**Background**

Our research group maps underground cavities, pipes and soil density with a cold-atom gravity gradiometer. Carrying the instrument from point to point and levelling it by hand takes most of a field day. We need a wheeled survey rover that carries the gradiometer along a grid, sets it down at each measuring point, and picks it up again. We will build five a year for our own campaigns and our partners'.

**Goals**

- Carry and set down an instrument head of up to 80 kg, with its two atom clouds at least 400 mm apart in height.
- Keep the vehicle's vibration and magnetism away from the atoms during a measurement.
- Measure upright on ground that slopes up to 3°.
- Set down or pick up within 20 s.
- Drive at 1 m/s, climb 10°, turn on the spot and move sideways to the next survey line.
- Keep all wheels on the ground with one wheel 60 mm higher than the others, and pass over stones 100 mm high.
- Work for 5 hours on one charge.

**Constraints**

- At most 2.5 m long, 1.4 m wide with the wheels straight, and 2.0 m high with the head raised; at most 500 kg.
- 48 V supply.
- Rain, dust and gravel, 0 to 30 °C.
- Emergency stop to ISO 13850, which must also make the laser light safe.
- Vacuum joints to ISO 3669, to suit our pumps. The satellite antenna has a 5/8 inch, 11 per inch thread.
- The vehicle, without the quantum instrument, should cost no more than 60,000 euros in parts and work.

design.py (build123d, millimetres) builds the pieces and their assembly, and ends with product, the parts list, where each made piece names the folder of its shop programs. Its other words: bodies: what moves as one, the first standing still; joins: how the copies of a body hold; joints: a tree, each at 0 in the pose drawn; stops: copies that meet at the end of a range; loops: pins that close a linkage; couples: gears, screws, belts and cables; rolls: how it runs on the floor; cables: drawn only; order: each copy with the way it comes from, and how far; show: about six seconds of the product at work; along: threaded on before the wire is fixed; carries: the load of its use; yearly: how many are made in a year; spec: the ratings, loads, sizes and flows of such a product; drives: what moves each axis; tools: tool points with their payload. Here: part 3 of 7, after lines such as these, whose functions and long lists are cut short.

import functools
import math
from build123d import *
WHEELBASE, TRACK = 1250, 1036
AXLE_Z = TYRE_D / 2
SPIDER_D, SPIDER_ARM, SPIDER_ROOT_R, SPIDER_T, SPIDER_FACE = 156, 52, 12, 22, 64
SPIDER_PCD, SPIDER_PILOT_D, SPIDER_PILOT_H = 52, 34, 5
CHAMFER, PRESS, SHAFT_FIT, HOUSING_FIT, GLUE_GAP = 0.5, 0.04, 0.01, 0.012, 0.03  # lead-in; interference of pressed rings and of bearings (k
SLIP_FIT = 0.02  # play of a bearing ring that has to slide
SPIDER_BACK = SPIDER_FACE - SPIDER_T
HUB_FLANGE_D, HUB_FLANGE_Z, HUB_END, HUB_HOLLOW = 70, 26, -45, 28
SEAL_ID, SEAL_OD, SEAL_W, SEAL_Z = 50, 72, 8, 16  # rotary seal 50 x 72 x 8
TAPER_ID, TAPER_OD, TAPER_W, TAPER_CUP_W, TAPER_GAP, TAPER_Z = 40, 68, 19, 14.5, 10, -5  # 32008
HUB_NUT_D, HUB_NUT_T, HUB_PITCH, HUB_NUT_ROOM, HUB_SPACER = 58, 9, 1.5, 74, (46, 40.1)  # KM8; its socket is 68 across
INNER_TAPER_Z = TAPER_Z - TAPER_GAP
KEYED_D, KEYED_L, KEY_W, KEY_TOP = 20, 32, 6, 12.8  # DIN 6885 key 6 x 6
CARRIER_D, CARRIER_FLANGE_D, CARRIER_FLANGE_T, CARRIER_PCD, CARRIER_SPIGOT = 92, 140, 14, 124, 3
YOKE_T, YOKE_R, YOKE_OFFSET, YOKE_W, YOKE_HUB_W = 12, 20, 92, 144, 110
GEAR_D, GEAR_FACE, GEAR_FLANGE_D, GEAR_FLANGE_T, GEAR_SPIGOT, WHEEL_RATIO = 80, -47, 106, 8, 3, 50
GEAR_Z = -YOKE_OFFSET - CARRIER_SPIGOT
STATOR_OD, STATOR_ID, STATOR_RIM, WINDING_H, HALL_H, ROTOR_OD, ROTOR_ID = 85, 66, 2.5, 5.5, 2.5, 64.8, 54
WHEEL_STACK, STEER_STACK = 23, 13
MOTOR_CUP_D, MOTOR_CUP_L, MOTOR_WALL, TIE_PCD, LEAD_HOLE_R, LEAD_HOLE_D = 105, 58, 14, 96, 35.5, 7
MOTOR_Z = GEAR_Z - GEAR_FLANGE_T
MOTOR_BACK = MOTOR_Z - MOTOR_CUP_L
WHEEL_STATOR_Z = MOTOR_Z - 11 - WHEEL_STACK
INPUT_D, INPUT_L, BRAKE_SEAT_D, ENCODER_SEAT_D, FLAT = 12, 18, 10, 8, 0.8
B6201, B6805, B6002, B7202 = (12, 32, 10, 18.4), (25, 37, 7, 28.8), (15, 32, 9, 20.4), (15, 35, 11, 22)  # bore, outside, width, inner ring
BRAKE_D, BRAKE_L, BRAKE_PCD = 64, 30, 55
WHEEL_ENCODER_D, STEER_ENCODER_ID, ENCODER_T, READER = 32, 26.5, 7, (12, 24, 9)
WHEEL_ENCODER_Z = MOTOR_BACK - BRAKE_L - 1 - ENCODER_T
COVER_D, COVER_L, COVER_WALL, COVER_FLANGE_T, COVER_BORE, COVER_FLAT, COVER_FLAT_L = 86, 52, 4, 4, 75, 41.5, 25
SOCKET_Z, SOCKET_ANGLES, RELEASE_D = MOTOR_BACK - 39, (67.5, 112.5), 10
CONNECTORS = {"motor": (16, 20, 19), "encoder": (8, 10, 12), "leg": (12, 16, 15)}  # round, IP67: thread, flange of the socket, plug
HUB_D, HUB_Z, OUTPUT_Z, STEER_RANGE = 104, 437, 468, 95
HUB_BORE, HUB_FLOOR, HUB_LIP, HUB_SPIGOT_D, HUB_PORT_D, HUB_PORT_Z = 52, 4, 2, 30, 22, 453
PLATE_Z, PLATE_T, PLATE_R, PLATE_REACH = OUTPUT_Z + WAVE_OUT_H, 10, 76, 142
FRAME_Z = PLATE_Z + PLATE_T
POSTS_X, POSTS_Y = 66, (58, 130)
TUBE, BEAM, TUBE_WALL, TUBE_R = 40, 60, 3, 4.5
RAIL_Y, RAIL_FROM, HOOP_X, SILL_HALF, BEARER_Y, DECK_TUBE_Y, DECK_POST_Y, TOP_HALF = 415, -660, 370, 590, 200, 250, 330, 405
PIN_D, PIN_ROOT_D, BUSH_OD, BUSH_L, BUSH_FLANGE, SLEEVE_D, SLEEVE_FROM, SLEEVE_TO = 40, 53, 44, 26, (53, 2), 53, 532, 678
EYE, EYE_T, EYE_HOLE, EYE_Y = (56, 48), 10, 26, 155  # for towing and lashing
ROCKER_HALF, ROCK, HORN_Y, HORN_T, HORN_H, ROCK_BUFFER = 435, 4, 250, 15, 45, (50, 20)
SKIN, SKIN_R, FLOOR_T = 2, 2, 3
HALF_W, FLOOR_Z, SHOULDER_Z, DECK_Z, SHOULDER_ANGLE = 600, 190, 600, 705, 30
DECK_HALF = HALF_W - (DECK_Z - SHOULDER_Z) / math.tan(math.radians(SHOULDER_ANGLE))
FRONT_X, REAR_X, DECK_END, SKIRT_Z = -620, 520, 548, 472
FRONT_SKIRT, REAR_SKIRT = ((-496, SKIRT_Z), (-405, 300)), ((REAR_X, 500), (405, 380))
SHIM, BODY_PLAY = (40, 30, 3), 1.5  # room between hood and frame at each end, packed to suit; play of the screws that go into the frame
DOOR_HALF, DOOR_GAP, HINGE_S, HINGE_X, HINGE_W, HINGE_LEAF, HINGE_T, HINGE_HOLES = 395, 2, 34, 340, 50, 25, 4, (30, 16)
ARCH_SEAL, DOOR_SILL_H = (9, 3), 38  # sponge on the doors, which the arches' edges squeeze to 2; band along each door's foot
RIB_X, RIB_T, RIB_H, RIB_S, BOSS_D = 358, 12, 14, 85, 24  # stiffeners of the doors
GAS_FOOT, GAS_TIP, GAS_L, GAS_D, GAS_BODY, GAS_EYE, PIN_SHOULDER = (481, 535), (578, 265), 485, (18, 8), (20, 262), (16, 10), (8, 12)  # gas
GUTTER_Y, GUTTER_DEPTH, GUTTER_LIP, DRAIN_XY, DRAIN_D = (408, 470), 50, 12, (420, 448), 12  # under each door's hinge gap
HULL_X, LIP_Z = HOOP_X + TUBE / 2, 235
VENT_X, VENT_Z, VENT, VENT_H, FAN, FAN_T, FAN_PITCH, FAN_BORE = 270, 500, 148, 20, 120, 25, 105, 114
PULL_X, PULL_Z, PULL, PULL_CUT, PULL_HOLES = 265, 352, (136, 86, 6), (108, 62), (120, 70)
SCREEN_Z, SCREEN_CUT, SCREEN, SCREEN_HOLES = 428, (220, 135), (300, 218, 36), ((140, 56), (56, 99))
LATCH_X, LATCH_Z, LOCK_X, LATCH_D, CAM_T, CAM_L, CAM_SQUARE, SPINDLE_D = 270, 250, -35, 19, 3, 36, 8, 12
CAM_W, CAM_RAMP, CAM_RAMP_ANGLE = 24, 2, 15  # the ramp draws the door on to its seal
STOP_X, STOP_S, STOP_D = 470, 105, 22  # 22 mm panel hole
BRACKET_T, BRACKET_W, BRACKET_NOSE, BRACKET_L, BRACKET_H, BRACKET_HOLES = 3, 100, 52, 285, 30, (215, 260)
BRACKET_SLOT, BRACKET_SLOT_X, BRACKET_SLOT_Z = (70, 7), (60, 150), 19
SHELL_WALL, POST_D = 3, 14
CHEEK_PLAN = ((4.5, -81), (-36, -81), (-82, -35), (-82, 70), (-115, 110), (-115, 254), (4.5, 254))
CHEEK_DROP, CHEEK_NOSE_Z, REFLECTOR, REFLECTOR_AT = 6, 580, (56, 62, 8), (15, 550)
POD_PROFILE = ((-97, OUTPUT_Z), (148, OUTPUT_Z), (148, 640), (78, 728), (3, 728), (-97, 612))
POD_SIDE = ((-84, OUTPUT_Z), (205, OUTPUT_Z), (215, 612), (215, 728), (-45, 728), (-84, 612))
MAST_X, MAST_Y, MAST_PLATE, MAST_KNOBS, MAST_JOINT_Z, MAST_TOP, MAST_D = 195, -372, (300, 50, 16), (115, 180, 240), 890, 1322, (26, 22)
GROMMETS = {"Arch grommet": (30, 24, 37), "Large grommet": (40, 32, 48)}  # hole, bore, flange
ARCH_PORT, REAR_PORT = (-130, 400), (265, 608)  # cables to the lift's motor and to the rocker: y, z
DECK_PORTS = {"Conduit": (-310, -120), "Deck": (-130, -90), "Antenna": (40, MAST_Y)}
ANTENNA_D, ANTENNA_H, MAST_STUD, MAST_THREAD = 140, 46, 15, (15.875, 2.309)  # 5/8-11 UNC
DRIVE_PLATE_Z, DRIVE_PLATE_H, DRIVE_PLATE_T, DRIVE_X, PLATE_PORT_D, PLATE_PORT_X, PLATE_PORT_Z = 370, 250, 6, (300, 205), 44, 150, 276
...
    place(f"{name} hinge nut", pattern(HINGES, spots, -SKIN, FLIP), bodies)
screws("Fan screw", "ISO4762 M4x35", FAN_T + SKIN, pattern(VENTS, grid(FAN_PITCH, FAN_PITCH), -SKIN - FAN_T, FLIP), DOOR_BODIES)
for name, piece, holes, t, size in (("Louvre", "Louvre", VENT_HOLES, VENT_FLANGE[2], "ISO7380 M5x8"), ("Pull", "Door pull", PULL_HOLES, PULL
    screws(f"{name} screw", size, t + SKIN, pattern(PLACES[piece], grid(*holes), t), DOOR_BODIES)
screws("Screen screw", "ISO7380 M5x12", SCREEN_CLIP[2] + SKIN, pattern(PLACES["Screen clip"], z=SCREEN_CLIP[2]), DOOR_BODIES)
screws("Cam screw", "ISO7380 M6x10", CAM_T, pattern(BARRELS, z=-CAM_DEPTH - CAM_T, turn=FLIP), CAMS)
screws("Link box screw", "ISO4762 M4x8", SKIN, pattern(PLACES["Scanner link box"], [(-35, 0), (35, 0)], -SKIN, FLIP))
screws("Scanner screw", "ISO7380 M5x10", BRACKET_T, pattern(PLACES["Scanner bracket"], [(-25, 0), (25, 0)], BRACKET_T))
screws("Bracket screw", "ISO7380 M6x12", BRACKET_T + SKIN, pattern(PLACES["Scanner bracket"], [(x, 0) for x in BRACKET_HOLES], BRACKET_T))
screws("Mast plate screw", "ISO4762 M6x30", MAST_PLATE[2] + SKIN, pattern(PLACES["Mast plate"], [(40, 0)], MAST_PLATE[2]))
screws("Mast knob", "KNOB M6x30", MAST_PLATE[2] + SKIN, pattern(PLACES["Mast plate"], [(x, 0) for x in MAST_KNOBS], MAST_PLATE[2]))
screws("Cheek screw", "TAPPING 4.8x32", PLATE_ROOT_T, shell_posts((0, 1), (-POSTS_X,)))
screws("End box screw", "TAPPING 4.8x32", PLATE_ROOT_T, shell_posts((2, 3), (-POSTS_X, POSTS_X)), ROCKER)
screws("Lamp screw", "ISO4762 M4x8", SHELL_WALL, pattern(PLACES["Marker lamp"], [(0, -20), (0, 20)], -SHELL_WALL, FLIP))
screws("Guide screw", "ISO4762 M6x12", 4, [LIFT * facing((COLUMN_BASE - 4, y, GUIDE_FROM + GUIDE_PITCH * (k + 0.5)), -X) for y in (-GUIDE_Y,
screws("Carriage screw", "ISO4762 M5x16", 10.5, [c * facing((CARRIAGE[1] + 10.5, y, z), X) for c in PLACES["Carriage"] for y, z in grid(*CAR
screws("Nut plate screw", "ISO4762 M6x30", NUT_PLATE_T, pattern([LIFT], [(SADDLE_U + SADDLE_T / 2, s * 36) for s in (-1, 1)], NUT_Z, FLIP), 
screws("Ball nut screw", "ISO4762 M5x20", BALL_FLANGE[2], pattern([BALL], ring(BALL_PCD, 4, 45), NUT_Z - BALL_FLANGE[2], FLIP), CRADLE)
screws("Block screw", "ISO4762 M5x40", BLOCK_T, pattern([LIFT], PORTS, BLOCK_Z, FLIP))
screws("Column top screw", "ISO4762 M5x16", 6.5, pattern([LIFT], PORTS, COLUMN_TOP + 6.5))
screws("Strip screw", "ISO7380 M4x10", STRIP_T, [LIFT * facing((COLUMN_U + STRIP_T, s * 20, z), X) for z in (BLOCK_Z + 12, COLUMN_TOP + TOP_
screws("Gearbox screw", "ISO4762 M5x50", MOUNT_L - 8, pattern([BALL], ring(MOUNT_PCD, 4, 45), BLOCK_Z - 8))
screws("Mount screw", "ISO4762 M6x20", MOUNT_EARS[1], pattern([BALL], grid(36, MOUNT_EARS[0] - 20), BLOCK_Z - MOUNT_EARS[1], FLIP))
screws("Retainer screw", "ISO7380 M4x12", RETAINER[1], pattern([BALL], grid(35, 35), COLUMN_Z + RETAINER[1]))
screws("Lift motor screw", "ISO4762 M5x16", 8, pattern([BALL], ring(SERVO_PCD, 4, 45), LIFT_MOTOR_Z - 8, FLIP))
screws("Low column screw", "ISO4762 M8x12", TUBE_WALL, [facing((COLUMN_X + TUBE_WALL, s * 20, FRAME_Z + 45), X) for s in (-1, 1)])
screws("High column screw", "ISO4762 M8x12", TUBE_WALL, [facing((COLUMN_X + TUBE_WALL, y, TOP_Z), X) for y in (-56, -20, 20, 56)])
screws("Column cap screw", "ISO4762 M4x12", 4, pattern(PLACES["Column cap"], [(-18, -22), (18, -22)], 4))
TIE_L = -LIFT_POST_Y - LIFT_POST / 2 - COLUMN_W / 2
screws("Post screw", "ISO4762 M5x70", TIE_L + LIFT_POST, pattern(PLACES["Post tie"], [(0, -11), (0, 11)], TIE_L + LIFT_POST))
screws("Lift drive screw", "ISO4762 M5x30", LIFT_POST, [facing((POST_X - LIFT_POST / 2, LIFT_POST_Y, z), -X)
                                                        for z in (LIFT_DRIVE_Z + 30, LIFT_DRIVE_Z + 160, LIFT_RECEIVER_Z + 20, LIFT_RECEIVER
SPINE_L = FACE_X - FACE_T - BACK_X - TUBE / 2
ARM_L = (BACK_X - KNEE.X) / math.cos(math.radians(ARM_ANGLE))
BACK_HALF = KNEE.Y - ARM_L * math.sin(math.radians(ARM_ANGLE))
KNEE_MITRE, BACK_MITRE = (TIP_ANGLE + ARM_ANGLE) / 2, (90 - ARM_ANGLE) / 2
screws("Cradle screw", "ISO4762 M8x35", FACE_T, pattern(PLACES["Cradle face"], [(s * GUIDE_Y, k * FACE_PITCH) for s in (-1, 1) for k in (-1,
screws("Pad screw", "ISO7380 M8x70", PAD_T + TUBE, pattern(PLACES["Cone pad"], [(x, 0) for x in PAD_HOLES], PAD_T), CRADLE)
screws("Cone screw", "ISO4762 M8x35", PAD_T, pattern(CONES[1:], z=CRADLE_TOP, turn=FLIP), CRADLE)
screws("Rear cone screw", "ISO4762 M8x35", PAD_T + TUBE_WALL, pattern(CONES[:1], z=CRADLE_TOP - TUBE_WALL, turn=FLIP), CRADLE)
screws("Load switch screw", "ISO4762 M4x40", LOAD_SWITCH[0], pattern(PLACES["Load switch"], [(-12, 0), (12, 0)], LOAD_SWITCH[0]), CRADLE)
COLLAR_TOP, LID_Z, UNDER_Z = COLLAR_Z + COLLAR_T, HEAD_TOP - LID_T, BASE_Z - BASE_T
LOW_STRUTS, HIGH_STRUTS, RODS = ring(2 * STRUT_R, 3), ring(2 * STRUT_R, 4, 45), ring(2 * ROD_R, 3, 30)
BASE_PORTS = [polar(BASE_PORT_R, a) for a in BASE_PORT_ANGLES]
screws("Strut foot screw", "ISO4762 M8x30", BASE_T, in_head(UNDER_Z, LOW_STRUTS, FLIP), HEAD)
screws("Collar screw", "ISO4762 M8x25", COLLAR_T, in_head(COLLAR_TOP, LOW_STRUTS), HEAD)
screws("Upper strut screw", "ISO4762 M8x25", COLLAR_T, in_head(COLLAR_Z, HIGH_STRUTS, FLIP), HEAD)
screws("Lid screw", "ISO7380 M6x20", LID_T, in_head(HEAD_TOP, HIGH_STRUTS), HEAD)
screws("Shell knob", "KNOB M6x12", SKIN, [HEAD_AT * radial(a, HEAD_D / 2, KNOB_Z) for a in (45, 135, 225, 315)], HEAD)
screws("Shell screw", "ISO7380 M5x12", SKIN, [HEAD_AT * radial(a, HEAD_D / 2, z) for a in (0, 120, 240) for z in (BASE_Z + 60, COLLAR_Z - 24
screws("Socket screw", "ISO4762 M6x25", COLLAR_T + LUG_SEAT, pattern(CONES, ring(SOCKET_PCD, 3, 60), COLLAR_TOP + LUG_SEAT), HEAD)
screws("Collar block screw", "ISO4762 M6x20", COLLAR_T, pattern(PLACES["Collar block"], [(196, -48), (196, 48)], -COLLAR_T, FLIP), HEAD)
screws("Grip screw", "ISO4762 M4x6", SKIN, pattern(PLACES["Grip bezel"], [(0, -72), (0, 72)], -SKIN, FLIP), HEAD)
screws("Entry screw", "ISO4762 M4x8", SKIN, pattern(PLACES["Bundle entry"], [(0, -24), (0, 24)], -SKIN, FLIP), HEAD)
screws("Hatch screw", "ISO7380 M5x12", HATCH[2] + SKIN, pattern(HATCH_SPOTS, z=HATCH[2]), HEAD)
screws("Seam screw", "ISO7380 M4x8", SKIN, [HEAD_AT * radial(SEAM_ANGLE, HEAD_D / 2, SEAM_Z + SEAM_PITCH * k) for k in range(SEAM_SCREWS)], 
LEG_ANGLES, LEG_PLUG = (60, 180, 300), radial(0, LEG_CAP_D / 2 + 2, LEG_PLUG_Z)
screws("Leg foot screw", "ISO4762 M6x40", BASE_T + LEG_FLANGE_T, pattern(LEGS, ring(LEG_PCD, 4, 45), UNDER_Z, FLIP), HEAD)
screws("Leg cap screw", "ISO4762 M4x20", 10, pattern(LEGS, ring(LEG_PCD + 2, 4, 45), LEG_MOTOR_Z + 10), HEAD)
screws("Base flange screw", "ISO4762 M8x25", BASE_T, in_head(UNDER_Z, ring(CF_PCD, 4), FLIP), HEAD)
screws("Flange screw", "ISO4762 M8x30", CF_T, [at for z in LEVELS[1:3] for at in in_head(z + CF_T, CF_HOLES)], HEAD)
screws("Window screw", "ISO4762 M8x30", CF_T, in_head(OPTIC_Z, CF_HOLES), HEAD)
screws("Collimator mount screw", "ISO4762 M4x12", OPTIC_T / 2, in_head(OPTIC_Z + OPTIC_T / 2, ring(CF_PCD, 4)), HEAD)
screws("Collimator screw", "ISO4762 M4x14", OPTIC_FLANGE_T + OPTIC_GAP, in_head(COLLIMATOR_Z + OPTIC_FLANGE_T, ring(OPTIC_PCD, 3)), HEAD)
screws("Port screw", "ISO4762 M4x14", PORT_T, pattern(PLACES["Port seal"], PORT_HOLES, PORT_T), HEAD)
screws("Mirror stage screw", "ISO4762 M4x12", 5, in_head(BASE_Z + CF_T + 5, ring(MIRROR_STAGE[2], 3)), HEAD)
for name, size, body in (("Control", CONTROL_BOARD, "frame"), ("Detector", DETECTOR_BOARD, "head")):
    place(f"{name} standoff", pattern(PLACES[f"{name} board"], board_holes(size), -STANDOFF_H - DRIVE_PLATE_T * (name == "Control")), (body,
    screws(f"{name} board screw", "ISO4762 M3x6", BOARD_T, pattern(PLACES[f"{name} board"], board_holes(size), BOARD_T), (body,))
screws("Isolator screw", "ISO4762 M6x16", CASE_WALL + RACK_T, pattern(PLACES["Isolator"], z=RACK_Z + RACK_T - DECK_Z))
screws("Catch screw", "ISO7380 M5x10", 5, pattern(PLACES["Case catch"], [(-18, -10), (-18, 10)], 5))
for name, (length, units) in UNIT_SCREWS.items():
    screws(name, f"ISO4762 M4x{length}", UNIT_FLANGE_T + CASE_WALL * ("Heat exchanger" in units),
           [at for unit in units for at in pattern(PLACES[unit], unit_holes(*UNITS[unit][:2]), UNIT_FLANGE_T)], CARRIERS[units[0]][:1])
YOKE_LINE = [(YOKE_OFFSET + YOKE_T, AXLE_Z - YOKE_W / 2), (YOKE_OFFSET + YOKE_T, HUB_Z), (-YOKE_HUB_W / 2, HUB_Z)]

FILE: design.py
def make_yoke():
    back, half, end = YOKE_OFFSET + YOKE_T, YOKE_W / 2, YOKE_HUB_W / 2
    with BuildPart() as yoke:
        extrude(folded(YOKE_LINE, YOKE_T, YOKE_R, Plane.YZ), half, both=True)
        extrude(outline(mirrored([(half, back + 1), (half, 64), (end, 20), (end, -end, end - 5)])), HUB_Z + 1, mode=Mode.INTERSECT)
        extrude(outline(mirrored([(half + 1, HUB_Z + 1), (half + 1, AXLE_Z + 1), (half, AXLE_Z), (half, AXLE_Z - half, half - 6)]), Plane.XZ), back + 1, both=True, mode=Mode.INTERSECT)
        cross_hole(GEAR_FLANGE_D + 0.4, facing((0, back, AXLE_Z), Y), YOKE_T + 1)
        bore(HUB_SPIGOT_D + 0.4, HUB_Z - YOKE_T, HUB_Z)
        clearance_holes(yoke, "Yoke", "Yoke screw", "Carrier screw")
    return yoke.part


# ======== Wheel drive
def make_hub_carrier():
    top = SEAL_Z + SEAL_W
    with BuildPart() as carrier:
        revolve(turned((GEAR_Z, GEAR_FLANGE_D, -YOKE_OFFSET, CARRIER_FLANGE_D, CARRIER_FLANGE_T - YOKE_OFFSET, CARRIER_D, top),
                       (GEAR_Z, GEAR_D + 0.04, GEAR_FACE + 1, HUB_NUT_ROOM, INNER_TAPER_Z - TAPER_CUP_W - 1, TAPER_OD - PRESS, INNER_TAPER_Z, TAPER_OD - 7, TAPER_Z, TAPER_OD - PRESS, SEAL_Z, SEAL_OD, top)), Axis.Z)
        tapped_holes(carrier, "Hub carrier", "Carrier screw", "Tie screw")
    return carrier.part


def make_hub_shaft():
    top, keyed = SPIDER_BACK + SPIDER_PILOT_H, HUB_END + KEYED_L + 1
    with BuildPart() as shaft:
        revolve(turned((HUB_END, TAPER_ID - SLIP_FIT, TAPER_Z - 1, TAPER_ID + SHAFT_FIT, TAPER_Z + TAPER_W, SEAL_ID, HUB_FLANGE_Z, HUB_FLANGE_D, SPIDER_BACK, SPIDER_PILOT_D - 0.05, top),
                       (HUB_END, KEYED_D, keyed, HUB_HOLLOW, top), edge=1), Axis.Z)
        pocket(KEY_TOP, KEY_W, HUB_END, keyed + 1, at=[(KEY_TOP / 2, 0)])
        tapped_holes(shaft, "Hub shaft", "Spider screw")
    return shaft.part


def make_hub_spacer():  # ground to suit its pair of bearings, it sets their preload
    with BuildPart() as spacer:
        revolve(turned((0, HUB_SPACER[0], TAPER_GAP), (0, HUB_SPACER[1], TAPER_GAP)), Axis.Z)
    return spacer.part


def make_spider():
    arm, tip = SPIDER_ARM / 2, SPIDER_D / 2
    quarter = [(tip - 3, -arm, 14), (tip + 1, 0, 60), (tip - 3, arm, 14), (arm, arm, SPIDER_ROOT_R)]
    with BuildPart() as spider:
        extrude(outline([(x * c - y * s, x * s + y * c, r) for c, s in ((1, 0), (0, 1), (-1, 0), (0, -1)) for x, y, r in quarter], Plane.XY.offset(SPIDER_BACK)), SPIDER_T)
        bore(SPIDER_PILOT_D, SPIDER_BACK, SPIDER_BACK + SPIDER_PILOT_H + 1)
        clearance_holes(spider, "Spider", "Spider screw")
        tapped_holes(spider, "Spider", "Rim screw")
    return spider.part


def make_motor_housing():
    with BuildPart() as housing:
        revolve(turned((MOTOR_BACK, MOTOR_CUP_D, MOTOR_Z), (MOTOR_BACK, B6201[1] - 6, MOTOR_BEARING_Z, B6201[1] - HOUSING_FIT, MOTOR_BACK + MOTOR_WALL,
                                                           STATOR_OD - 2 * STATOR_RIM, WHEEL_STATOR_Z, STATOR_OD + 0.05, MOTOR_Z)), Axis.Z)
        bore(LEAD_HOLE_D, MOTOR_BACK, MOTOR_BACK + MOTOR_WALL, [(0, LEAD_HOLE_R), polar(LEAD_HOLE_R, SOCKET_ANGLES[1])])  # leads of the windings and of the Hall sensors
        clearance_holes(housing, "Motor housing", "Tie screw")
        tapped_holes(housing, "Motor housing", "Brake screw", past=5)
    return housing.part


def make_motor_shaft():
    brake, nose = WHEEL_ENCODER_Z + ENCODER_T, GEAR_Z - 5 + INPUT_L
    with BuildPart() as shaft:
        revolve(turned((WHEEL_ENCODER_Z - 1, ENCODER_SEAT_D - GLUE_GAP, brake, BRAKE_SEAT_D, MOTOR_BEARING_Z - 1, B6201[0] + SHAFT_FIT, MOTOR_BACK + MOTOR_WALL, B6201[0] + 4, WHEEL_STATOR_Z - 4,
                        ROTOR_ID + 6, WHEEL_STATOR_Z, ROTOR_ID - 0.04, WHEEL_STATOR_Z + WHEEL_STACK, INPUT_D - GLUE_GAP, nose)), Axis.Z)
        pocket(4, INPUT_D, brake - 1, MOTOR_BACK, at=[(BRAKE_SEAT_D / 2 - FLAT + 2, 0)])  # flats for brake and reducer
        pocket(4, INPUT_D, nose - INPUT_L - 2, nose, at=[(INPUT_D / 2 - FLAT + 2, 0)])
    return shaft.part


def make_motor_cover():
    end = MOTOR_BACK - COVER_L
    with BuildPart() as cover:
        revolve(turned((end, COVER_D, MOTOR_BACK - COVER_FLANGE_T, MOTOR_CUP_D, MOTOR_BACK), (end, 0, end + COVER_WALL, COVER_BORE, MOTOR_BACK)), Axis.Z)
        bore(CLEARANCE[5], MOTOR_BACK - COVER_FLANGE_T, MOTOR_BACK, ring(TIE_PCD, 8))
        bore(RELEASE_D, end, end + COVER_WALL, ring(BRAKE_PCD, 2))  # M10 x 1
        for kind, angle in zip(("motor", "encoder"), SOCKET_ANGLES):  # a flat for each socket's seal; M16 x 1, M8 x 1
            with Locations(radial(angle, COVER_FLAT, end + COVER_FLAT_L / 2)):
                Box(COVER_D / 2, COVER_FLAT_L, COVER_WALL, align=BASE, mode=Mode.SUBTRACT)
            cross_hole(CONNECTORS[kind][0], radial(angle, COVER_FLAT, SOCKET_Z), COVER_WALL + 2)
    return cover.part


# ======== Hull and body
def channel(width, height):
    return [(-width / 2, height), (-width / 2, 0), (width / 2, 0), (width / 2, height)]


FLOOR_LINE, TRAY_LINE = channel(2 * (HALF_W - SKIN - DOOR_GAP), LIP_Z - FLOOR_Z), channel(BATTERY[1] + 4 * FLOOR_T, TRAY_LIP)
BRACKET_LINE = channel(BRACKET_W, BRACKET_H)
GUTTER_LINE = [(GUTTER_Y[0], -SKIN), (GUTTER_Y[0], -GUTTER_DEPTH), (GUTTER_Y[1], -GUTTER_DEPTH), (GUTTER_Y[1], GUTTER_LIP - GUTTER_DEPTH)]
FRONT_ARCH_LINE, REAR_ARCH_LINE = ([(0, FLOOR_Z + FLOOR_T - FRAME_Z), (0, 0), (HULL_X - end, 0)] for end in (-FRONT_X - SKIN, REAR_X - SKIN - 1))
ARCH_HALF = HALF_W - SKIN - DOOR_GAP  # the arches' fixed seams are closed with body sealant, which no join lists


def cut_outs(piece, other, length, width=None, radius=0, depth=SKIN):
    """Windows, or round holes, through the sheet under the other's frames."""
    for frame in seen_from(piece, other):
        with BuildSketch(frame.offset(depth + 2)) as window:
            RectangleRounded(length, width, radius) if width else Circle(length / 2)
        extrude(window.sketch, -2 * depth - 4, mode=Mode.SUBTRACT)


def make_floor():
    with BuildPart() as floor:
        extrude(folded(FLOOR_LINE, FLOOR_T, FLOOR_T, Plane.YZ), HULL_X, both=True)
        pocket(RADAR[0] + 10, RADAR[1] + 10, 0, FLOOR_T, 10, [(RADAR_X, 0)])
        body_holes(floor, "Floor", "Floor screw", "Skid screw")
    return floor.part


def make_radar_skid():
    with BuildPart() as skid:
        pad(*SKID, 0, SKID_T, 20)
        bore_at(skid, seen_from("Radar skid", "Skid sleeve"), SKID_SLEEVE[0] + 0.5, 0, SKID_T)
    return skid.part


def make_front_arch():
    with BuildPart() as part:
        extrude(folded(FRONT_ARCH_LINE, SKIN, SKIN_R, Plane.XZ), ARCH_HALF, both=True)
        pocket(2 * PLATE_R + 4, 2 * PLATE_REACH + 4, -SKIN, 0, 6, [(HULL_X - WHEELBASE / 2, s * TRACK / 2) for s in (-1, 1)])
        pocket(2 * COLUMN_U + 8, COLUMN_W + 4, -SKIN - SKIN_R - 6, 0, 6)  # the lift's gearbox hangs through
        cut_outs("Front arch", "Arch grommet", GROMMETS["Arch grommet"][0])
        bore(DRAIN_D + 0.4, -SKIN, 0, [(HULL_X - DRAIN_XY[0], s * DRAIN_XY[1]) for s in (-1, 1)])
        body_holes(part, "Front arch", "Arch screw")
    return part.part


def make_rear_arch():
    with BuildPart() as part:
        extrude(folded(REAR_ARCH_LINE, SKIN, SKIN_R, Plane.XZ), ARCH_HALF, both=True)
        pocket(2 * BEAM, HORN_T + 14, -SKIN, 0, 4, [(REAR_ARCH_LINE[-1][0], s * HORN_Y) for s in (-1, 1)])
        bore(DRAIN_D + 0.4, -SKIN, 0, [(HULL_X - DRAIN_XY[0], s * DRAIN_XY[1]) for s in (-1, 1)])
        body_holes(part, "Rear arch", "Arch screw")
    return part.part


def make_battery_tray():
    with BuildPart() as tray:
        extrude(folded(TRAY_LINE, FLOOR_T, FLOOR_T, Plane.XZ), BEARER_Y + TUBE / 2, both=True)
        clearance_holes(tray, "Battery tray", "Battery screw")
    return tray.part

def drive_plate(name, standoffs=()):
    with BuildPart() as plate:
        pad(2 * HULL_X - 2, DRIVE_PLATE_H, 0, DRIVE_PLATE_T, 8)
        bore(PLATE_PORT_D, 0, DRIVE_PLATE_T, [(x, PLATE_PORT_Z - DRIVE_PLATE_Z) for x in (-PLATE_PORT_X, BOARD_X, PLATE_PORT_X)])
        body_holes(plate, name, "Drive plate screw")
        tapped_holes(plate, name, "Unit screw")
        for other in standoffs:
            cut_outs(name, other, 4.2, depth=DRIVE_PLATE_T)
    return plate.part


def make_left_drive_plate():
    return drive_plate("Left drive plate")


def make_right_drive_plate():
    return drive_plate("Right drive plate", ["Control standoff"])


SHOULDER_L = (DECK_Z - SHOULDER_Z) / math.sin(math.radians(SHOULDER_ANGLE))
HOOD_LINE = [(HALF_W, FRONT_SKIRT[1][1] - DECK_Z), (HALF_W, SHOULDER_Z - DECK_Z), (DECK_HALF, 0)]
DOOR_LINE = [polar(SHOULDER_L - HINGE_S - DOOR_GAP / 2, SHOULDER_ANGLE), (0, 0), (0, FLOOR_Z - SHOULDER_Z)]
HOOD_INSIDE = shifted(mirrored(HOOD_LINE), SKIN, closed=False)


def make_hood():
    below = FRONT_SKIRT[1][1] - 10
    with BuildPart() as hood:
        extrude(folded(mirrored(HOOD_LINE), SKIN, SKIN_R, Plane.YZ.offset(FRONT_X)), DECK_END - FRONT_X)
        extrude(outline([(x, s * y) for s in (1, -1) for x, y in ((DECK_END, DECK_HALF + 8), (REAR_X, HALF_W - 10), (REAR_X, HALF_W + 1), (FRONT_X - 1, HALF_W + 1))[::s]]),
                DECK_Z, both=True, mode=Mode.INTERSECT)
        for slope in SLOPES:  # door openings
            with Locations(Pos(0, 0, -DECK_Z) * slope * Pos(0, DOOR_GAP / 2 - HINGE_S, 5)):
                Box(2 * (DOOR_HALF + DOOR_GAP), 500, 350, align=(Align.CENTER, Align.MAX, Align.MAX), mode=Mode.SUBTRACT)
        for points in ([(FRONT_X - 1, SKIRT_Z), *FRONT_SKIRT, (FRONT_SKIRT[1][0], below), (FRONT_X - 1, below)],
                       [(REAR_X + 1, REAR_SKIRT[0][1]), *REAR_SKIRT, (DOOR_HALF, REAR_SKIRT[1][1]), (DOOR_HALF, below), (REAR_X + 1, below)]):  # wheel cut-outs
            extrude(outline([(x, z - DECK_Z) for x, z in points], Plane.XZ), HALF_W + 1, both=True, mode=Mode.SUBTRACT)
        pocket(FIN_U + 10, COLUMN_W + 6, -SKIN, 0, 3, [(COLUMN_X - FIN_U / 2 + 2, 0)])
        for name, spot in DECK_PORTS.items():
            bore(GLANDS[name][0] + 0.4, -SKIN, 0, [spot])
        for other, d in (("Hood hinge nut", CLINCH[5][2]), ("Deck nut", CLINCH[6][2]), ("Stop button", STOP_D + 0.4), ("Radio dome", 16.5), ("Isolator", 6 + BODY_PLAY), ("Scanner link box", 16)):
            cut_outs("Hood", other, d)
        clearance_holes(hood, "Hood", "Link box screw")
        body_holes(hood, "Hood", "Deck screw", "Mast plate screw", "Mast knob")
    return hood.part


def make_gutter():  # its ends are stopped with sealant, and two hoses drain it through the wheel arches
    with BuildPart() as gutter:
        extrude(folded(GUTTER_LINE, SKIN, SKIN_R, Plane.YZ), DRAIN_XY[0] + 20, both=True)
        bore(DRAIN_D + 0.4, -GUTTER_DEPTH, SKIN - GUTTER_DEPTH, [(s * DRAIN_XY[0], DRAIN_XY[1]) for s in (-1, 1)])
    return gutter.part


def under_shoulder(y):
    return y, HOOD_INSIDE[2][1] - (y - HOOD_INSIDE[2][0]) * math.tan(math.radians(SHOULDER_ANGLE))


def make_front_wall():
    side, lintel = TRACK / 2 - PLATE_REACH - 2, CAP_TOP + 44 - DECK_Z
    with BuildPart() as wall:
        extrude(outline(mirrored([(side, FRAME_Z - DECK_Z), (side, lintel, 8), (TRACK / 2 + 6, lintel), under_shoulder(TRACK / 2 + 6), (*HOOD_INSIDE[2], 3)])), SKIN)
        pocket(EYE_T + 14, 2 * BEAM + 8, 0, SKIN, 6, [(s * EYE_Y, FRAME_Z - DECK_Z) for s in (-1, 1)])
        body_holes(wall, "Front wall", "Wall screw")
    return wall.part


def make_rear_wall():
    gap, low = PIN_ROOT_D / 2 + 6, FRAME_Z - DECK_Z
    with BuildPart() as wall:
        half = [(gap, low + BEAM + 2, 20), (gap, low), (HOOD_INSIDE[1][0], low), (*HOOD_INSIDE[1], 3), (*HOOD_INSIDE[2], 3)]
        extrude(outline(mirrored(half)), SKIN)
        bore(GROMMETS["Large grommet"][0], 0, SKIN, [(s * REAR_PORT[0], REAR_PORT[1] - DECK_Z) for s in (-1, 1)])
        body_holes(wall, "Rear wall", "Wall screw")
    return wall.part


def make_wall_shim():  # drawn at its middle thickness; thinner or doubled ones make up the weldments' scatter
    with BuildPart() as shim:
        pad(*SHIM[:2], 0, SHIM[2], 3)
        with BuildSketch():
            SlotCenterPoint((SHIM[0] / 2, 0), (0, 0), SCREWS["Wall screw"]["d"] + BODY_PLAY)
        extrude(amount=SHIM[2], mode=Mode.SUBTRACT)
    return shim.part


def make_door():
    with BuildPart() as door:
        extrude(folded(DOOR_LINE, SKIN, SKIN_R, Plane.YZ), DOOR_HALF, both=True)
        cut_outs("Door", "Screen", *SCREEN_CUT, 4)
        cut_outs("Door", "Door pull", *PULL_CUT, 8)
        for other, d in (("Louvre", FAN_BORE), ("Latch nut", LATCH_D + 0.4), ("Door hinge nut", CLINCH[5][2]), ("Door nut", CLINCH[5][2])):
            cut_outs("Door", other, d)
        clearance_holes(door, "Door", "Fan screw", "Screen screw")
    return door.part


def make_door_sill():
    with BuildPart() as sill:
        pad(2 * DOOR_HALF, DOOR_SILL_H, 0, SKIN, 2)
    return sill.part


def make_door_rib():
    boss = HALF_W - GAS_TIP[0], GAS_TIP[1] - SHOULDER_Z
    line = [polar(SHOULDER_L - RIB_S, SHOULDER_ANGLE), (0, 0), (0, boss[1] - BOSS_D / 2 - 2)]
    with BuildPart() as rib:
        extrude(folded(shifted(line, SKIN, closed=False), RIB_H, 6, Plane.XY), RIB_T)
        cylinder(BOSS_D, 0, RIB_T, [boss])
        bore(6, 0, RIB_T, [boss])  # M6
    return rib.part


def make_latch_cam():
    with BuildPart() as cam:
        extrude(outline(mirrored([(CAM_W / 2, 10, 8), (CAM_W / 2, -CAM_L, 6)])), CAM_T)
        run = CAM_RAMP / math.tan(math.radians(CAM_RAMP_ANGLE))
        extrude(outline([(-CAM_W / 2, CAM_T - CAM_RAMP), (run - CAM_W / 2, CAM_T), (-CAM_W / 2, CAM_T)], Plane.XZ), CAM_L, both=True, mode=Mode.SUBTRACT)
        pocket(CAM_SQUARE + 0.2, CAM_SQUARE + 0.2, 0, CAM_T)
    return cam.part


def make_scanner_bracket():
    side, start = BRACKET_W / 2, -24
    with BuildPart() as bracket:
        extrude(folded(BRACKET_LINE, BRACKET_T, BRACKET_T, Plane.YZ.offset(start)), BRACKET_L - start)
        extrude(outline([(start, 0), (BRACKET_L, 0), (BRACKET_L, 19), (BRACKET_L - 40, BRACKET_H), (start + 20, BRACKET_H), (start, 19)], Plane.XZ), side + 1, both=True, mode=Mode.INTERSECT)
        extrude(outline([(start, side - 8), (-BRACKET_NOSE, 20, 6), (-BRACKET_NOSE, -20, 6), (start, 8 - side)]), BRACKET_T)
        with BuildSketch(Plane.XZ):
            with Locations(*[(x, BRACKET_SLOT_Z) for x in BRACKET_SLOT_X]):
                SlotOverall(*BRACKET_SLOT)
        extrude(amount=side + 1, both=True, mode=Mode.SUBTRACT)
        clearance_holes(bracket, "Scanner bracket", "Scanner screw", "Bracket screw")
    return bracket.part


def make_mast_plate():
    with BuildPart() as plate:
        pad(*MAST_PLATE[:2], 0, MAST_PLATE[2], 8, [(MAST_PLATE[0] / 2 - 25, 0)])
        bore(MAST_THREAD[0], 0, MAST_PLATE[2])
        clearance_holes(plate, "Mast plate", "Mast plate screw", "Mast knob")
    return plate.part


def cheek_body(inset):
    """The shoulder runs on forward, a little lower, and falls away to the nose."""
    back, top = CHEEK_PLAN[0][0], DECK_Z - CHEEK_DROP
    plan = [(back + inset, y) if k in (0, len(CHEEK_PLAN) - 1) else (x, y) for k, (x, y) in enumerate(shifted(CHEEK_PLAN, -inset))]
    across = [(-90, SKIRT_Z - 9), (270, SKIRT_Z - 9), (270, top), (TRACK / 2 - DECK_HALF, top), (-90, under_shoulder(TRACK / 2 + 90)[1] + top + SKIN)]
    along = [(20, SKIRT_Z - 9), (20, top + 15), (CHEEK_PLAN[4][0] - 10, CHEEK_NOSE_Z - 10), (CHEEK_PLAN[4][0] - 10, SKIRT_Z - 9)]
    with BuildPart() as body:
        extrude(outline(plan, Plane.XY.offset(SKIRT_Z - inset)), top - SKIRT_Z + 10)
        extrude(outline(shifted(across, inset), Plane.YZ), 200, both=True, mode=Mode.INTERSECT)
        extrude(outline(shifted(along, inset), Plane.XZ), 300, both=True, mode=Mode.INTERSECT)
    return body.part


def end_box_body(inset):
    lowered = lambda points, radius: [(x, z - 2 * inset) if k < 2 else (x, z, radius - inset) for k, (x, z) in enumerate(shifted(points, inset))]
    with BuildPart() as body:
        extrude(outline(lowered(POD_PROFILE, 9), Plane.YZ), 250, both=True)
        extrude(outline(lowered(POD_SIDE, 12), Plane.XZ), 200, both=True, mode=Mode.INTERSECT)
    return body.part


@functools.cache
def corner_shell(body, posts_x, notch):
    """A printed cover over a steering drive, with posts that stand on its plate."""
    with BuildPart() as posts:
        cylinder(POST_D, FRAME_Z, DECK_Z + 40, [(x, y) for x in posts_x for y in POSTS_Y])
        add(body(SHELL_WALL / 2), mode=Mode.INTERSECT)
    with BuildPart() as shell:
        add(body(0))
        add(body(SHELL_WALL), mode=Mode.SUBTRACT)
        add(posts.part)
        if notch:  # the rocker's beam and the cables pass here
            pocket(BEAM + 6, 12, OUTPUT_Z, CAP_TOP + 36, at=[(0, POD_PROFILE[1][0])])
    return shell.part


def handed_shell(name, shell, right, tapped, clear=()):
    with BuildPart() as part:
        add(shell.mirror(Plane.XZ) if right else shell)
        tapped_holes(part, name, tapped)
        clearance_holes(part, name, *clear)
        for frame in seen_from(name, "Marker lamp") if clear else ():
            cross_hole(8, Location(frame), SHELL_WALL + 1)
    return part.part


def make_left_cheek():
    return handed_shell("Left cheek", corner_shell(cheek_body, (-POSTS_X,), False), False, "Cheek screw", ["Lamp screw"])


def make_right_cheek():
    return handed_shell("Right cheek", corner_shell(cheek_body, (-POSTS_X,), False), True, "Cheek screw", ["Lamp screw"])


def make_left_end_box():
    return handed_shell("Left end box", corner_shell(end_box_body, (-POSTS_X, POSTS_X), True), False, "End box screw")


def make_right_end_box():
    return handed_shell("Right end box", corner_shell(end_box_body, (-POSTS_X, POSTS_X), True), True, "End box screw")


# ======== Lift
def column_section():
    side, lip, edge = COLUMN_W / 2, GUIDE_Y + SLOT_W / 2, GUIDE_Y - GUIDE_W / 2
    inside, shoulder = side - COLUMN_SIDE, COLUMN_BASE + GUIDE_SHOULDER[1]
    grooves = [(u + du * GROOVE[0] / 2, side - dy * GROOVE[1]) for u in GROOVES_U for du, dy in ((-1, 0), (-1, 1), (1, 1), (1, 0))]
    half = [(0, side, COLUMN_R), *grooves, (COLUMN_U, side, COLUMN_R), (COLUMN_U, lip), (COLUMN_U - COLUMN_LIP, lip), (COLUMN_U - COLUMN_LIP, inside), (shoulder, inside),
            (shoulder, edge + GUIDE_SEAT), (COLUMN_BASE, edge + GUIDE_SEAT), (COLUMN_BASE, edge), (shoulder, edge), (shoulder, edge - GUIDE_SHOULDER[0]), (COLUMN_BASE, edge - GUIDE_SHOULDER[0])]
    return half + [(p[0], -p[1], *p[2:]) for p in reversed(half)]


def dowel_holes(z0, z1):
    bore(DOWEL[0], z0, z1, [(COLUMN_BASE / 2, s * GUIDE_Y) for s in (-1, 1)])


def make_column():
    with BuildPart() as column:
        extrude(outline(column_section(), Plane.XY.offset(COLUMN_Z)), COLUMN_TOP - COLUMN_Z)
        clearance_holes(column, "Column", "Guide screw")
        counterbores(column, "Column", "Guide screw", 11, COLUMN_BASE)
        dowel_holes(COLUMN_Z, COLUMN_Z + DOWEL[1] / 2 + 2)
        dowel_holes(COLUMN_TOP - DOWEL[1] / 2 - 2, COLUMN_TOP)
        tapped_holes(column, "Column", "Block screw", "Column top screw", "Low column screw", "High column screw", "Post screw")
        for frame in seen_from("Column", "Lift switch"):
            cross_hole(8, Location(frame), COLUMN_SIDE + 1)  # M8 x 1
    return column.part


def make_cover_strip():
    length = COLUMN_TOP + TOP_T - BLOCK_Z
    with BuildPart() as strip:
        pad(2 * GUIDE_Y - SLOT_W, length, 0, STRIP_T, 2, [(0, length / 2)])
        clearance_holes(strip, "Cover strip", "Strip screw")
    return strip.part


def make_bearing_block():
    with BuildPart() as block:
        pad(COLUMN_U, COLUMN_W, BLOCK_Z, COLUMN_Z, 2, [(COLUMN_U / 2, 0)])
        bore(B7202[1] - HOUSING_FIT, COLUMN_Z - 2 * B7202[2], COLUMN_Z, [(BALL_U, 0)])
        bore(B7202[1] - 6, BLOCK_Z, COLUMN_Z, [(BALL_U, 0)])
        bore(LOCK_NUT_ROOM[0], BLOCK_Z, BLOCK_Z + LOCK_NUT_ROOM[1], [(BALL_U, 0)])
        dowel_holes(BLOCK_Z, COLUMN_Z)
        bore_at(block, seen_from("Bearing block", "Lift buffer"), 4, 0, 13)  # M4
        clearance_holes(block, "Bearing block", "Block screw")
        tapped_holes(block, "Bearing block", "Strip screw", "Mount screw", "Retainer screw")
    return block.part


def make_column_top():
    with BuildPart() as top:
        pad(COLUMN_U, COLUMN_W, COLUMN_TOP, COLUMN_TOP + TOP_T, 2, [(COLUMN_U / 2, 0)])
        pocket(24, 28, COLUMN_TOP + SCREWS["Column top screw"]["grip"], COLUMN_TOP + TOP_T, 6, [(COLUMN_U / 2 + u, y) for u, y in grid(COLUMN_U, COLUMN_W)])
        bore(B6002[1] + SLIP_FIT, COLUMN_TOP + TOP_BEARING_UP - FLOAT, COLUMN_TOP + TOP_T, [(BALL_U, 0)])
        bore(B6002[1] - 4, COLUMN_TOP, COLUMN_TOP + TOP_T, [(BALL_U, 0)])
        dowel_holes(COLUMN_TOP, COLUMN_TOP + TOP_T)
        bore_at(top, seen_from("Column top", "Lift buffer"), 4, 0, TOP_T)  # M4
        clearance_holes(top, "Column top", "Column top screw")
        tapped_holes(top, "Column top", "Strip screw")
        tapped_holes(top, "Column top", "Column cap screw", past=5)
    return top.part


def make_bearing_retainer():
    with BuildPart() as plate:
        pad(RETAINER[0], RETAINER[0], 0, RETAINER[1], 3)
        bore(SCREW_SEAL[0] - 4, 0, RETAINER[1])
        bore(SCREW_SEAL[0], RETAINER[1] - SCREW_SEAL[1], RETAINER[1])
        clearance_holes(plate, "Bearing retainer", "Retainer screw")
    return plate.part


def make_gearbox_mount():
    with BuildPart() as mount:
        pad(MOUNT_D, MOUNT_D, 0, MOUNT_L, 4)
        pad(MOUNT_D, MOUNT_EARS[0], MOUNT_L - MOUNT_EARS[1], MOUNT_L, 4)
        bore(MOUNT_BORE + 0.04, 0, MOUNT_L)
        clearance_holes(mount, "Gearbox mount", "Gearbox screw", "Mount screw")
        counterbores(mount, "Gearbox mount", "Gearbox screw", 9.5, 8)
        cross_hole(12, facing((MOUNT_D / 2, 8, COUPLING[1] - 1), X), 17)  # way for the key to the coupling's upper clamp
    return mount.part


def make_saddle():
    with BuildPart() as saddle:
        pad(SADDLE_W, SADDLE_L, 0, SADDLE_T, 2, [(0, SADDLE_L / 2)])
        pad(FIN_W, SPINE_H, SADDLE_T, FIN_U - SADDLE_U, 0, [(s * GUIDE_Y, CRADLE_TOP - SADDLE_Z - SPINE_H / 2) for s in (-1, 1)])
        pocket(BALL_D + 6, 2 * SADDLE_L + 2, 0, BALL_U + BALL_D / 2 + 2 - SADDLE_U)
        pocket(BALL_NUT[0] + 4, 58, 0, SADDLE_T, 7)
        clearance_holes(saddle, "Saddle", "Carriage screw")
        counterbores(saddle, "Saddle", "Carriage screw", 9.5, 8)
        tapped_holes(saddle, "Saddle", "Cradle screw", "Nut plate screw")
    return saddle.part


def make_nut_plate():
    half, inner, front = BALL_FLANGE[1] / 2, GUIDE_Y - GUIDE_W / 2 - 1.5, SADDLE_U - BALL_U
    side = [(-half, inner, 9), (front, inner, 7), (front, SADDLE_W / 2 - 1, 3), (half, SADDLE_W / 2 - 1, 3)]
    with BuildPart() as plate:
        extrude(outline(side + [(u, -y, r) for u, y, r in reversed(side)]), NUT_PLATE_T)
        bore(BALL_NUT[0] + 0.04, 0, NUT_PLATE_T)
        clearance_holes(plate, "Nut plate", "Nut plate screw")
        tapped_holes(plate, "Nut plate", "Ball nut screw", past=7)
    return plate.part


def make_column_cap():
    with BuildPart() as cap:
        pad(*COLUMN_CAP[:2], 0, COLUMN_CAP[2], 5)
        fillet(cap.edges().group_by(Axis.Z)[-1], 3)
        for d, height in ((B6002[1] + 2, FLOAT), (B6002[1] - 4, COLUMN_CAP[2] - 4)):
            bore(d, 0, height, [(COLUMN_U / 2 - BALL_U, -COLUMN_CAP_Y)])
        clearance_holes(cap, "Column cap", "Column cap screw")
        counterbores(cap, "Column cap", "Column cap screw", 8.5, COLUMN_CAP[2])
    return cap.part


def make_post_tie():
    with BuildPart() as tie:
        pad(LIFT_POST, TIE_H, 0, TIE_L)
        clearance_holes(tie, "Post tie", "Post screw")
    return tie.part

# ======== Cradle
def cradle_tube(name, start, start_mitre, end, end_mitre, inside=()):
    slant = lambda x, mitre: [(x + y * math.tan(math.radians(mitre)), y) for y in (-TUBE, TUBE)]
    with BuildPart() as tube:
        extrude(box_section(TUBE, TUBE), max(-start, end) + TUBE, both=True)
        extrude(outline(slant(end, end_mitre) + slant(start, -start_mitre)[::-1]), TUBE, both=True, mode=Mode.INTERSECT)
        near_wall_holes(tube, name, TUBE, *inside)
    return tube.part


def make_cradle_back():
    return cradle_tube("Cradle back", -BACK_HALF, BACK_MITRE, BACK_HALF, BACK_MITRE, inside=["Rear cone screw"])


def make_cradle_arm():
    return cradle_tube("Cradle arm", 0, KNEE_MITRE, ARM_L, BACK_MITRE)


def make_cradle_tip():
    with BuildPart() as tip:
        add(cradle_tube("Cradle tip", TIP_SHORT - KNEE_L, 0, 0, KNEE_MITRE))
        bore(PAD_SLEEVE[0] + 0.25, -TUBE / 2, TUBE / 2, [(x - KNEE_L, 0) for x in PAD_HOLES])
    return tip.part


def make_pad_sleeve():
    with BuildPart() as part:
        cylinder(PAD_SLEEVE[0], -TUBE, 0)
        bore(PAD_SLEEVE[0] - 2 * PAD_SLEEVE[1], -TUBE, 0)
    return part.part


def make_cradle_face():
    with BuildPart() as plate:
        pad(FACE_W, SPINE_H, 0, FACE_T, 3)
        clearance_holes(plate, "Cradle face", "Cradle screw")
    return plate.part


def make_cradle_spine():
    with BuildPart() as plate:
        extrude(outline([(0, 0), (SPINE_L, 0), (SPINE_L, -TUBE), (SPINE_L + 32, -TUBE), (SPINE_L + 32, -TUBE - 14, 6), (SPINE_L - 10, -SPINE_H, 20), (0, -SPINE_H)]), SPINE_T)
    return plate.part


def make_cradle_web():
    with BuildPart() as web:
        extrude(outline([(0, 0), (WEB_L, 0), (WEB_L, -0.6 * WEB_H, 50), (0.7 * WEB_L, -WEB_H, 50), (0.2 * WEB_L, -WEB_H, 30), (0, -0.4 * WEB_H, 30)]), WEB_T)
    return web.part


def make_cone_pad():
    side = [(-PAD_FRONT, TUBE / 2 + 2, 4), (0, CONE_D / 2 + 3, 40), (PAD_HOLES[0], TUBE / 2, 20), (PAD_HOLES[1] + 18, TUBE / 2, 8)]
    with BuildPart() as plate:
        extrude(outline(side + [(x, -y, r) for x, y, r in reversed(side)]), PAD_T)
        clearance_holes(plate, "Cone pad", "Pad screw", "Cone screw")
        tapped_holes(plate, "Cone pad", "Load switch screw")
    return plate.part


def make_cone_block():
    with BuildPart() as block:
        pad(CONE_D + 4, 2 * SPINE_Y + SPINE_T, 0, PAD_T, 10)
        clearance_holes(block, "Cone block", "Rear cone screw")
    return block.part


def make_cone():
    r = CONE_D / 2
    with BuildPart() as cone:
        revolve(outline([(0, 0), (r - CHAMFER, 0), (r, CHAMFER), (r, CONE_RIM), (r - CONE_H + CONE_RIM, CONE_H, CONE_TIP_R), (0, CONE_H)], Plane.XZ), Axis.Z)
        tapped_holes(cone, "Cone", "Cone screw")
    return cone.part


# ======== Sensor head
def make_socket():
    r, seat = SOCKET_D / 2, CONE_D / 2 - (COLLAR_Z - SOCKET_H - HEAD_DROP - CRADLE_TOP - PAD_T - CONE_RIM)  # the seated cone's flank, drawn on to the socket's underside
    flare = (SOCKET_MOUTH / 2 - seat) / (1 / math.tan(math.radians(SOCKET_FLARE)) - 1)
    with BuildPart() as socket:
        revolve(outline([(SOCKET_MOUTH / 2, 0), (r - CHAMFER, 0), (r, CHAMFER), (r, SOCKET_H - CHAMFER), (r - CHAMFER, SOCKET_H), (SOCKET_THROAT / 2, SOCKET_H),
                         (SOCKET_THROAT / 2, seat - SOCKET_THROAT / 2), (seat - flare, flare)], Plane.XZ), Axis.Z)
        tapped_holes(socket, "Socket", "Socket screw")
    return socket.part


def make_collar():
    with BuildPart() as collar:
        extrude(outline([(*polar(2 * COLLAR_FLAT, a), 2 * COLLAR_FLAT - COLLAR_TIP) for a in (0, 120, 240)]), COLLAR_T)
        bore(COLLAR_BORE, 0, COLLAR_T)
        bore(SOCKET_THROAT, 0, COLLAR_T, ring(2 * CONE_R, 3))  # room for the cones' tips
        clearance_holes(collar, "Collar", "Collar screw", "Upper strut screw", "Socket screw", "Collar block screw")
    return collar.part


LUG_KNEE, LUG_END = HEAD_D / 2 + 8, CONE_R + LUG_TIP_R


def make_collar_block():
    side = [(HEAD_D / 2 - 40, LUG_ROOT_W / 2), (LUG_KNEE, LUG_ROOT_W / 2, 10), (LUG_END, 32, 24)]
    with BuildPart() as block:
        extrude(outline(side + [(p[0], -p[1], *p[2:]) for p in reversed(side)]), LUG_H_IN)
        bore(HEAD_D + 1, 0, LUG_H_IN)
        extrude(outline([(LUG_KNEE, LUG_H_IN), (LUG_END, LUG_H_OUT), (LUG_END + 1, LUG_H_OUT), (LUG_END + 1, LUG_H_IN)], Plane.XZ), LUG_ROOT_W, both=True, mode=Mode.SUBTRACT)
        clearance_holes(block, "Collar block", "Socket screw")
        counterbores(block, "Collar block", "Socket screw", 11, LUG_H_IN)
        tapped_holes(block, "Collar block", "Collar block screw")
    return block.part


def make_tripod_plate():
    with BuildPart() as plate:
        with BuildSketch() as plan:
            Circle(HEAD_D / 2)
            for angle in LEG_ANGLES:
                with Locations(Rot(0, 0, angle) * Pos(LEG_R / 2, 0)):
                    SlotCenterToCenter(LEG_R, LEG_D + 10)
            fillet([v for v in plan.vertices() if abs(math.hypot(v.X, v.Y) - HEAD_D / 2) < 0.01 and min(abs(Vector(v.X, v.Y).get_angle(Vector(*polar(1, a)))) for a in LEG_ANGLES) < 20], 30)
        extrude(amount=BASE_T)
        bore(LEG_GUIDE_D + 0.5, 0, BASE_T, [polar(LEG_R, a) for a in LEG_ANGLES])
        bore(BASE_GLAND[0], 0, BASE_T, BASE_PORTS)  # M12 x 1.5
        bore(6, 0, BASE_T, RODS)  # M6
        bore_at(plate, seen_from("Tripod plate", "Detector standoff"), 3, 0, 8)  # M3
        clearance_holes(plate, "Tripod plate", "Strut foot screw", "Leg foot screw", "Base flange screw")
        tapped_holes(plate, "Tripod plate", "Sensor screw")
    return plate.part


def make_head_lid():
    with BuildPart() as lid:
        cylinder(HEAD_D, 0, LID_T)
        clearance_holes(lid, "Head lid", "Lid screw")
    return lid.part


def strut(name, length, *sets):
    with BuildPart() as part:
        cylinder(STRUT_D, 0, length)
        tapped_holes(part, name, *sets)
    return part.part


def make_lower_strut():
    return strut("Lower strut", COLLAR_Z - BASE_Z, "Strut foot screw", "Collar screw", "Shell screw")


def make_upper_strut():
    return strut("Upper strut", LID_Z - COLLAR_TOP, "Upper strut screw", "Lid screw", "Shell knob")


def make_lower_shell():
    with BuildPart() as shell:
        add(sleeve(HEAD_D, HEAD_D - 2 * SKIN, COLLAR_Z - BASE_Z - 2 * SPONGE_GAP))
        cut_outs("Lower shell", "Bundle entry", ENTRY_D)
        cut_outs("Lower shell", "Leg socket", CONNECTORS["leg"][0] + 0.4)
        hatch, inner = seen_from("Lower shell", "Head hatch")[0], HEAD_D / 2 - 2 * HATCH_R
        for radius in (inner, HEAD_D / 2 + 1):  # its walls are radial, as cut in the flat
            with BuildSketch(hatch.offset(radius - HEAD_D / 2)):
                RectangleRounded(HATCH_CUT[0] * radius / (HEAD_D / 2), HATCH_CUT[1], HATCH_R)
        loft(ruled=True, mode=Mode.SUBTRACT)
        cut_outs("Lower shell", "Hatch nut", CLINCH[5][2])
        clearance_holes(shell, "Lower shell", "Shell screw", "Entry screw")
    return shell.part


def make_hatch_gasket(play=0):
    """A sponge frame round the opening; with play, its groove."""
    with BuildPart() as gasket:
        for out, mode in ((1 + SPONGE_W + play, Mode.ADD), (1 - play, Mode.SUBTRACT)):
            pad(HATCH_CUT[0] + 2 * out, HATCH_CUT[1] + 2 * out, -20, SPONGE_T, HATCH_R + out, mode=mode)
        with Locations(facing((0, 0, -HEAD_D / 2), Y)):
            Cylinder(HEAD_D / 2 + SPONGE_GAP, 2 * HATCH[1], mode=Mode.INTERSECT)
            Cylinder(HEAD_D / 2 + SPONGE_GAP - SPONGE_T, 2 * HATCH[1], mode=Mode.SUBTRACT)
    return gasket.part


def make_head_hatch():
    with BuildPart() as hatch:
        pad(*HATCH[:2], -20, HATCH[2] + 1, HATCH_R)
        with Locations(facing((0, 0, -HEAD_D / 2), Y)):
            Cylinder(HEAD_D / 2 + HATCH[2], 2 * HATCH[1], mode=Mode.INTERSECT)
            Cylinder(HEAD_D / 2, 2 * HATCH[1], mode=Mode.SUBTRACT)
        add(make_hatch_gasket(0.5), mode=Mode.SUBTRACT)
        clearance_holes(hatch, "Head hatch", "Hatch screw")
    return hatch.part


def make_upper_shell():
    with BuildPart() as shell:
        add(sleeve(HEAD_D, HEAD_D - 2 * SKIN, LID_Z - COLLAR_TOP - 2 * SPONGE_GAP))
        cut_outs("Upper shell", "Head grip", *GRIP_CUT, 8)
        cross_hole(8, radial(GRIP_ANGLE, HEAD_D / 2, VALVE_Z - COLLAR_TOP - SPONGE_GAP), SKIN + 1)
        clearance_holes(shell, "Upper shell", "Shell knob", "Grip screw", "Seam screw")
    return shell.part


def make_seam_bar():  # it stiffens the upper shell's seam
    with BuildPart() as bar:
        pad(SEAM_BAR[0], SEAM_PITCH * (SEAM_SCREWS - 1) + SEAM_BAR[0], -SEAM_BAR[1], 0)
        tapped_holes(bar, "Seam bar", "Seam screw")
    return bar.part


def make_seam_cover():
    with BuildPart() as cover:
        on_shell(*SEAM_COVER, radius=2)
        with Locations(facing((0, 0, -HEAD_D / 2), Y)):
            Cylinder(HEAD_D / 2 + SEAM_COVER[2], 2 * SEAM_COVER[1], mode=Mode.INTERSECT)
    return cover.part


def sponge_ring(struts):
    with BuildPart() as gasket:
        add(sleeve(HEAD_D, HEAD_D - 2 * SPONGE_W, SPONGE_T))
        bore(STRUT_D, 0, SPONGE_T, struts)
    return gasket.part


def make_shell_gasket():
    return sponge_ring(HIGH_STRUTS)


def make_lower_gasket():
    return sponge_ring(LOW_STRUTS)


def make_leg_guide():
    top, wiper = BASE_Z + LEG_FLANGE_T, LEG_GUIDE_Z + RAM_WIPER[1]
    with BuildPart() as guide:
        revolve(turned((LEG_GUIDE_Z, LEG_GUIDE_D, BASE_Z, LEG_D, top, LEG_PILOT - 0.05, top + 3, LEG_NECK_D, LEG_GUIDE_TOP),
                       (LEG_GUIDE_Z, RAM_WIPER[0], wiper, RAM_BUSH[0], wiper + 1 + RAM_BUSH[1], RAM_D + 1, LEG_GUIDE_TOP - RAM_BUSH[1], RAM_BUSH[0], LEG_GUIDE_TOP)), Axis.Z)
        clearance_holes(guide, "Leg guide", "Leg foot screw")
        cross_hole(RAM_KEY[0], radial(0, LEG_GUIDE_D / 2, RAM_KEY_Z), LEG_GUIDE_D / 2)  # M8
    return guide.part


def make_leg_tube():
    low = BASE_Z + LEG_FLANGE_T
    with BuildPart() as tube:
        revolve(turned((low, LEG_D, LEG_MOTOR_Z), (low, LEG_PILOT, low + 4, LEG_BORE, LEG_MOTOR_Z - 4, LEG_PILOT, LEG_MOTOR_Z)), Axis.Z)
        tapped_holes(tube, "Leg tube", "Leg foot screw", "Leg cap screw")
    return tube.part


def make_leg_cap():
    low = LEG_MOTOR_Z + 4
    with BuildPart() as cap:
        revolve(turned((low, LEG_D, low + 6, LEG_CAP_D, LEG_TOP), (low, LEG_CAP_D - 6, LEG_TOP - 3, 0, LEG_TOP), edge=0), Axis.Z)
        fillet(cap.edges().group_by(Axis.Z)[-1], 5)
        bore(CLEARANCE[4], low, low + 6, ring(LEG_PCD + 2, 4, 45))
        with Locations(LEG_PLUG):
            Cylinder(11, LEG_PLUG_SEAT, align=(Align.CENTER, Align.CENTER, Align.MAX))
        cross_hole(12.4, LEG_PLUG, LEG_PLUG_SEAT + 1)
    return cap.part


def make_ram():
    with BuildPart() as ram:
        revolve(turned((RAM_FROM, RAM_D - RAM_PLAY, RAM_TO), (RAM_FROM, 12, RAM_FROM + 28, 0, RAM_TO - 88, 10, RAM_TO - 24, 16, RAM_TO)), Axis.Z)  # M12, M16 x 1.5
        with BuildSketch(Plane(radial(0, RAM_D / 2 - RAM_SLOT[1], RAM_KEY_Z))):
            SlotCenterToCenter(2 * LEG_TRAVEL + 1, RAM_SLOT[0], rotation=90)
        extrude(amount=RAM_SLOT[1], mode=Mode.SUBTRACT)
    return ram.part
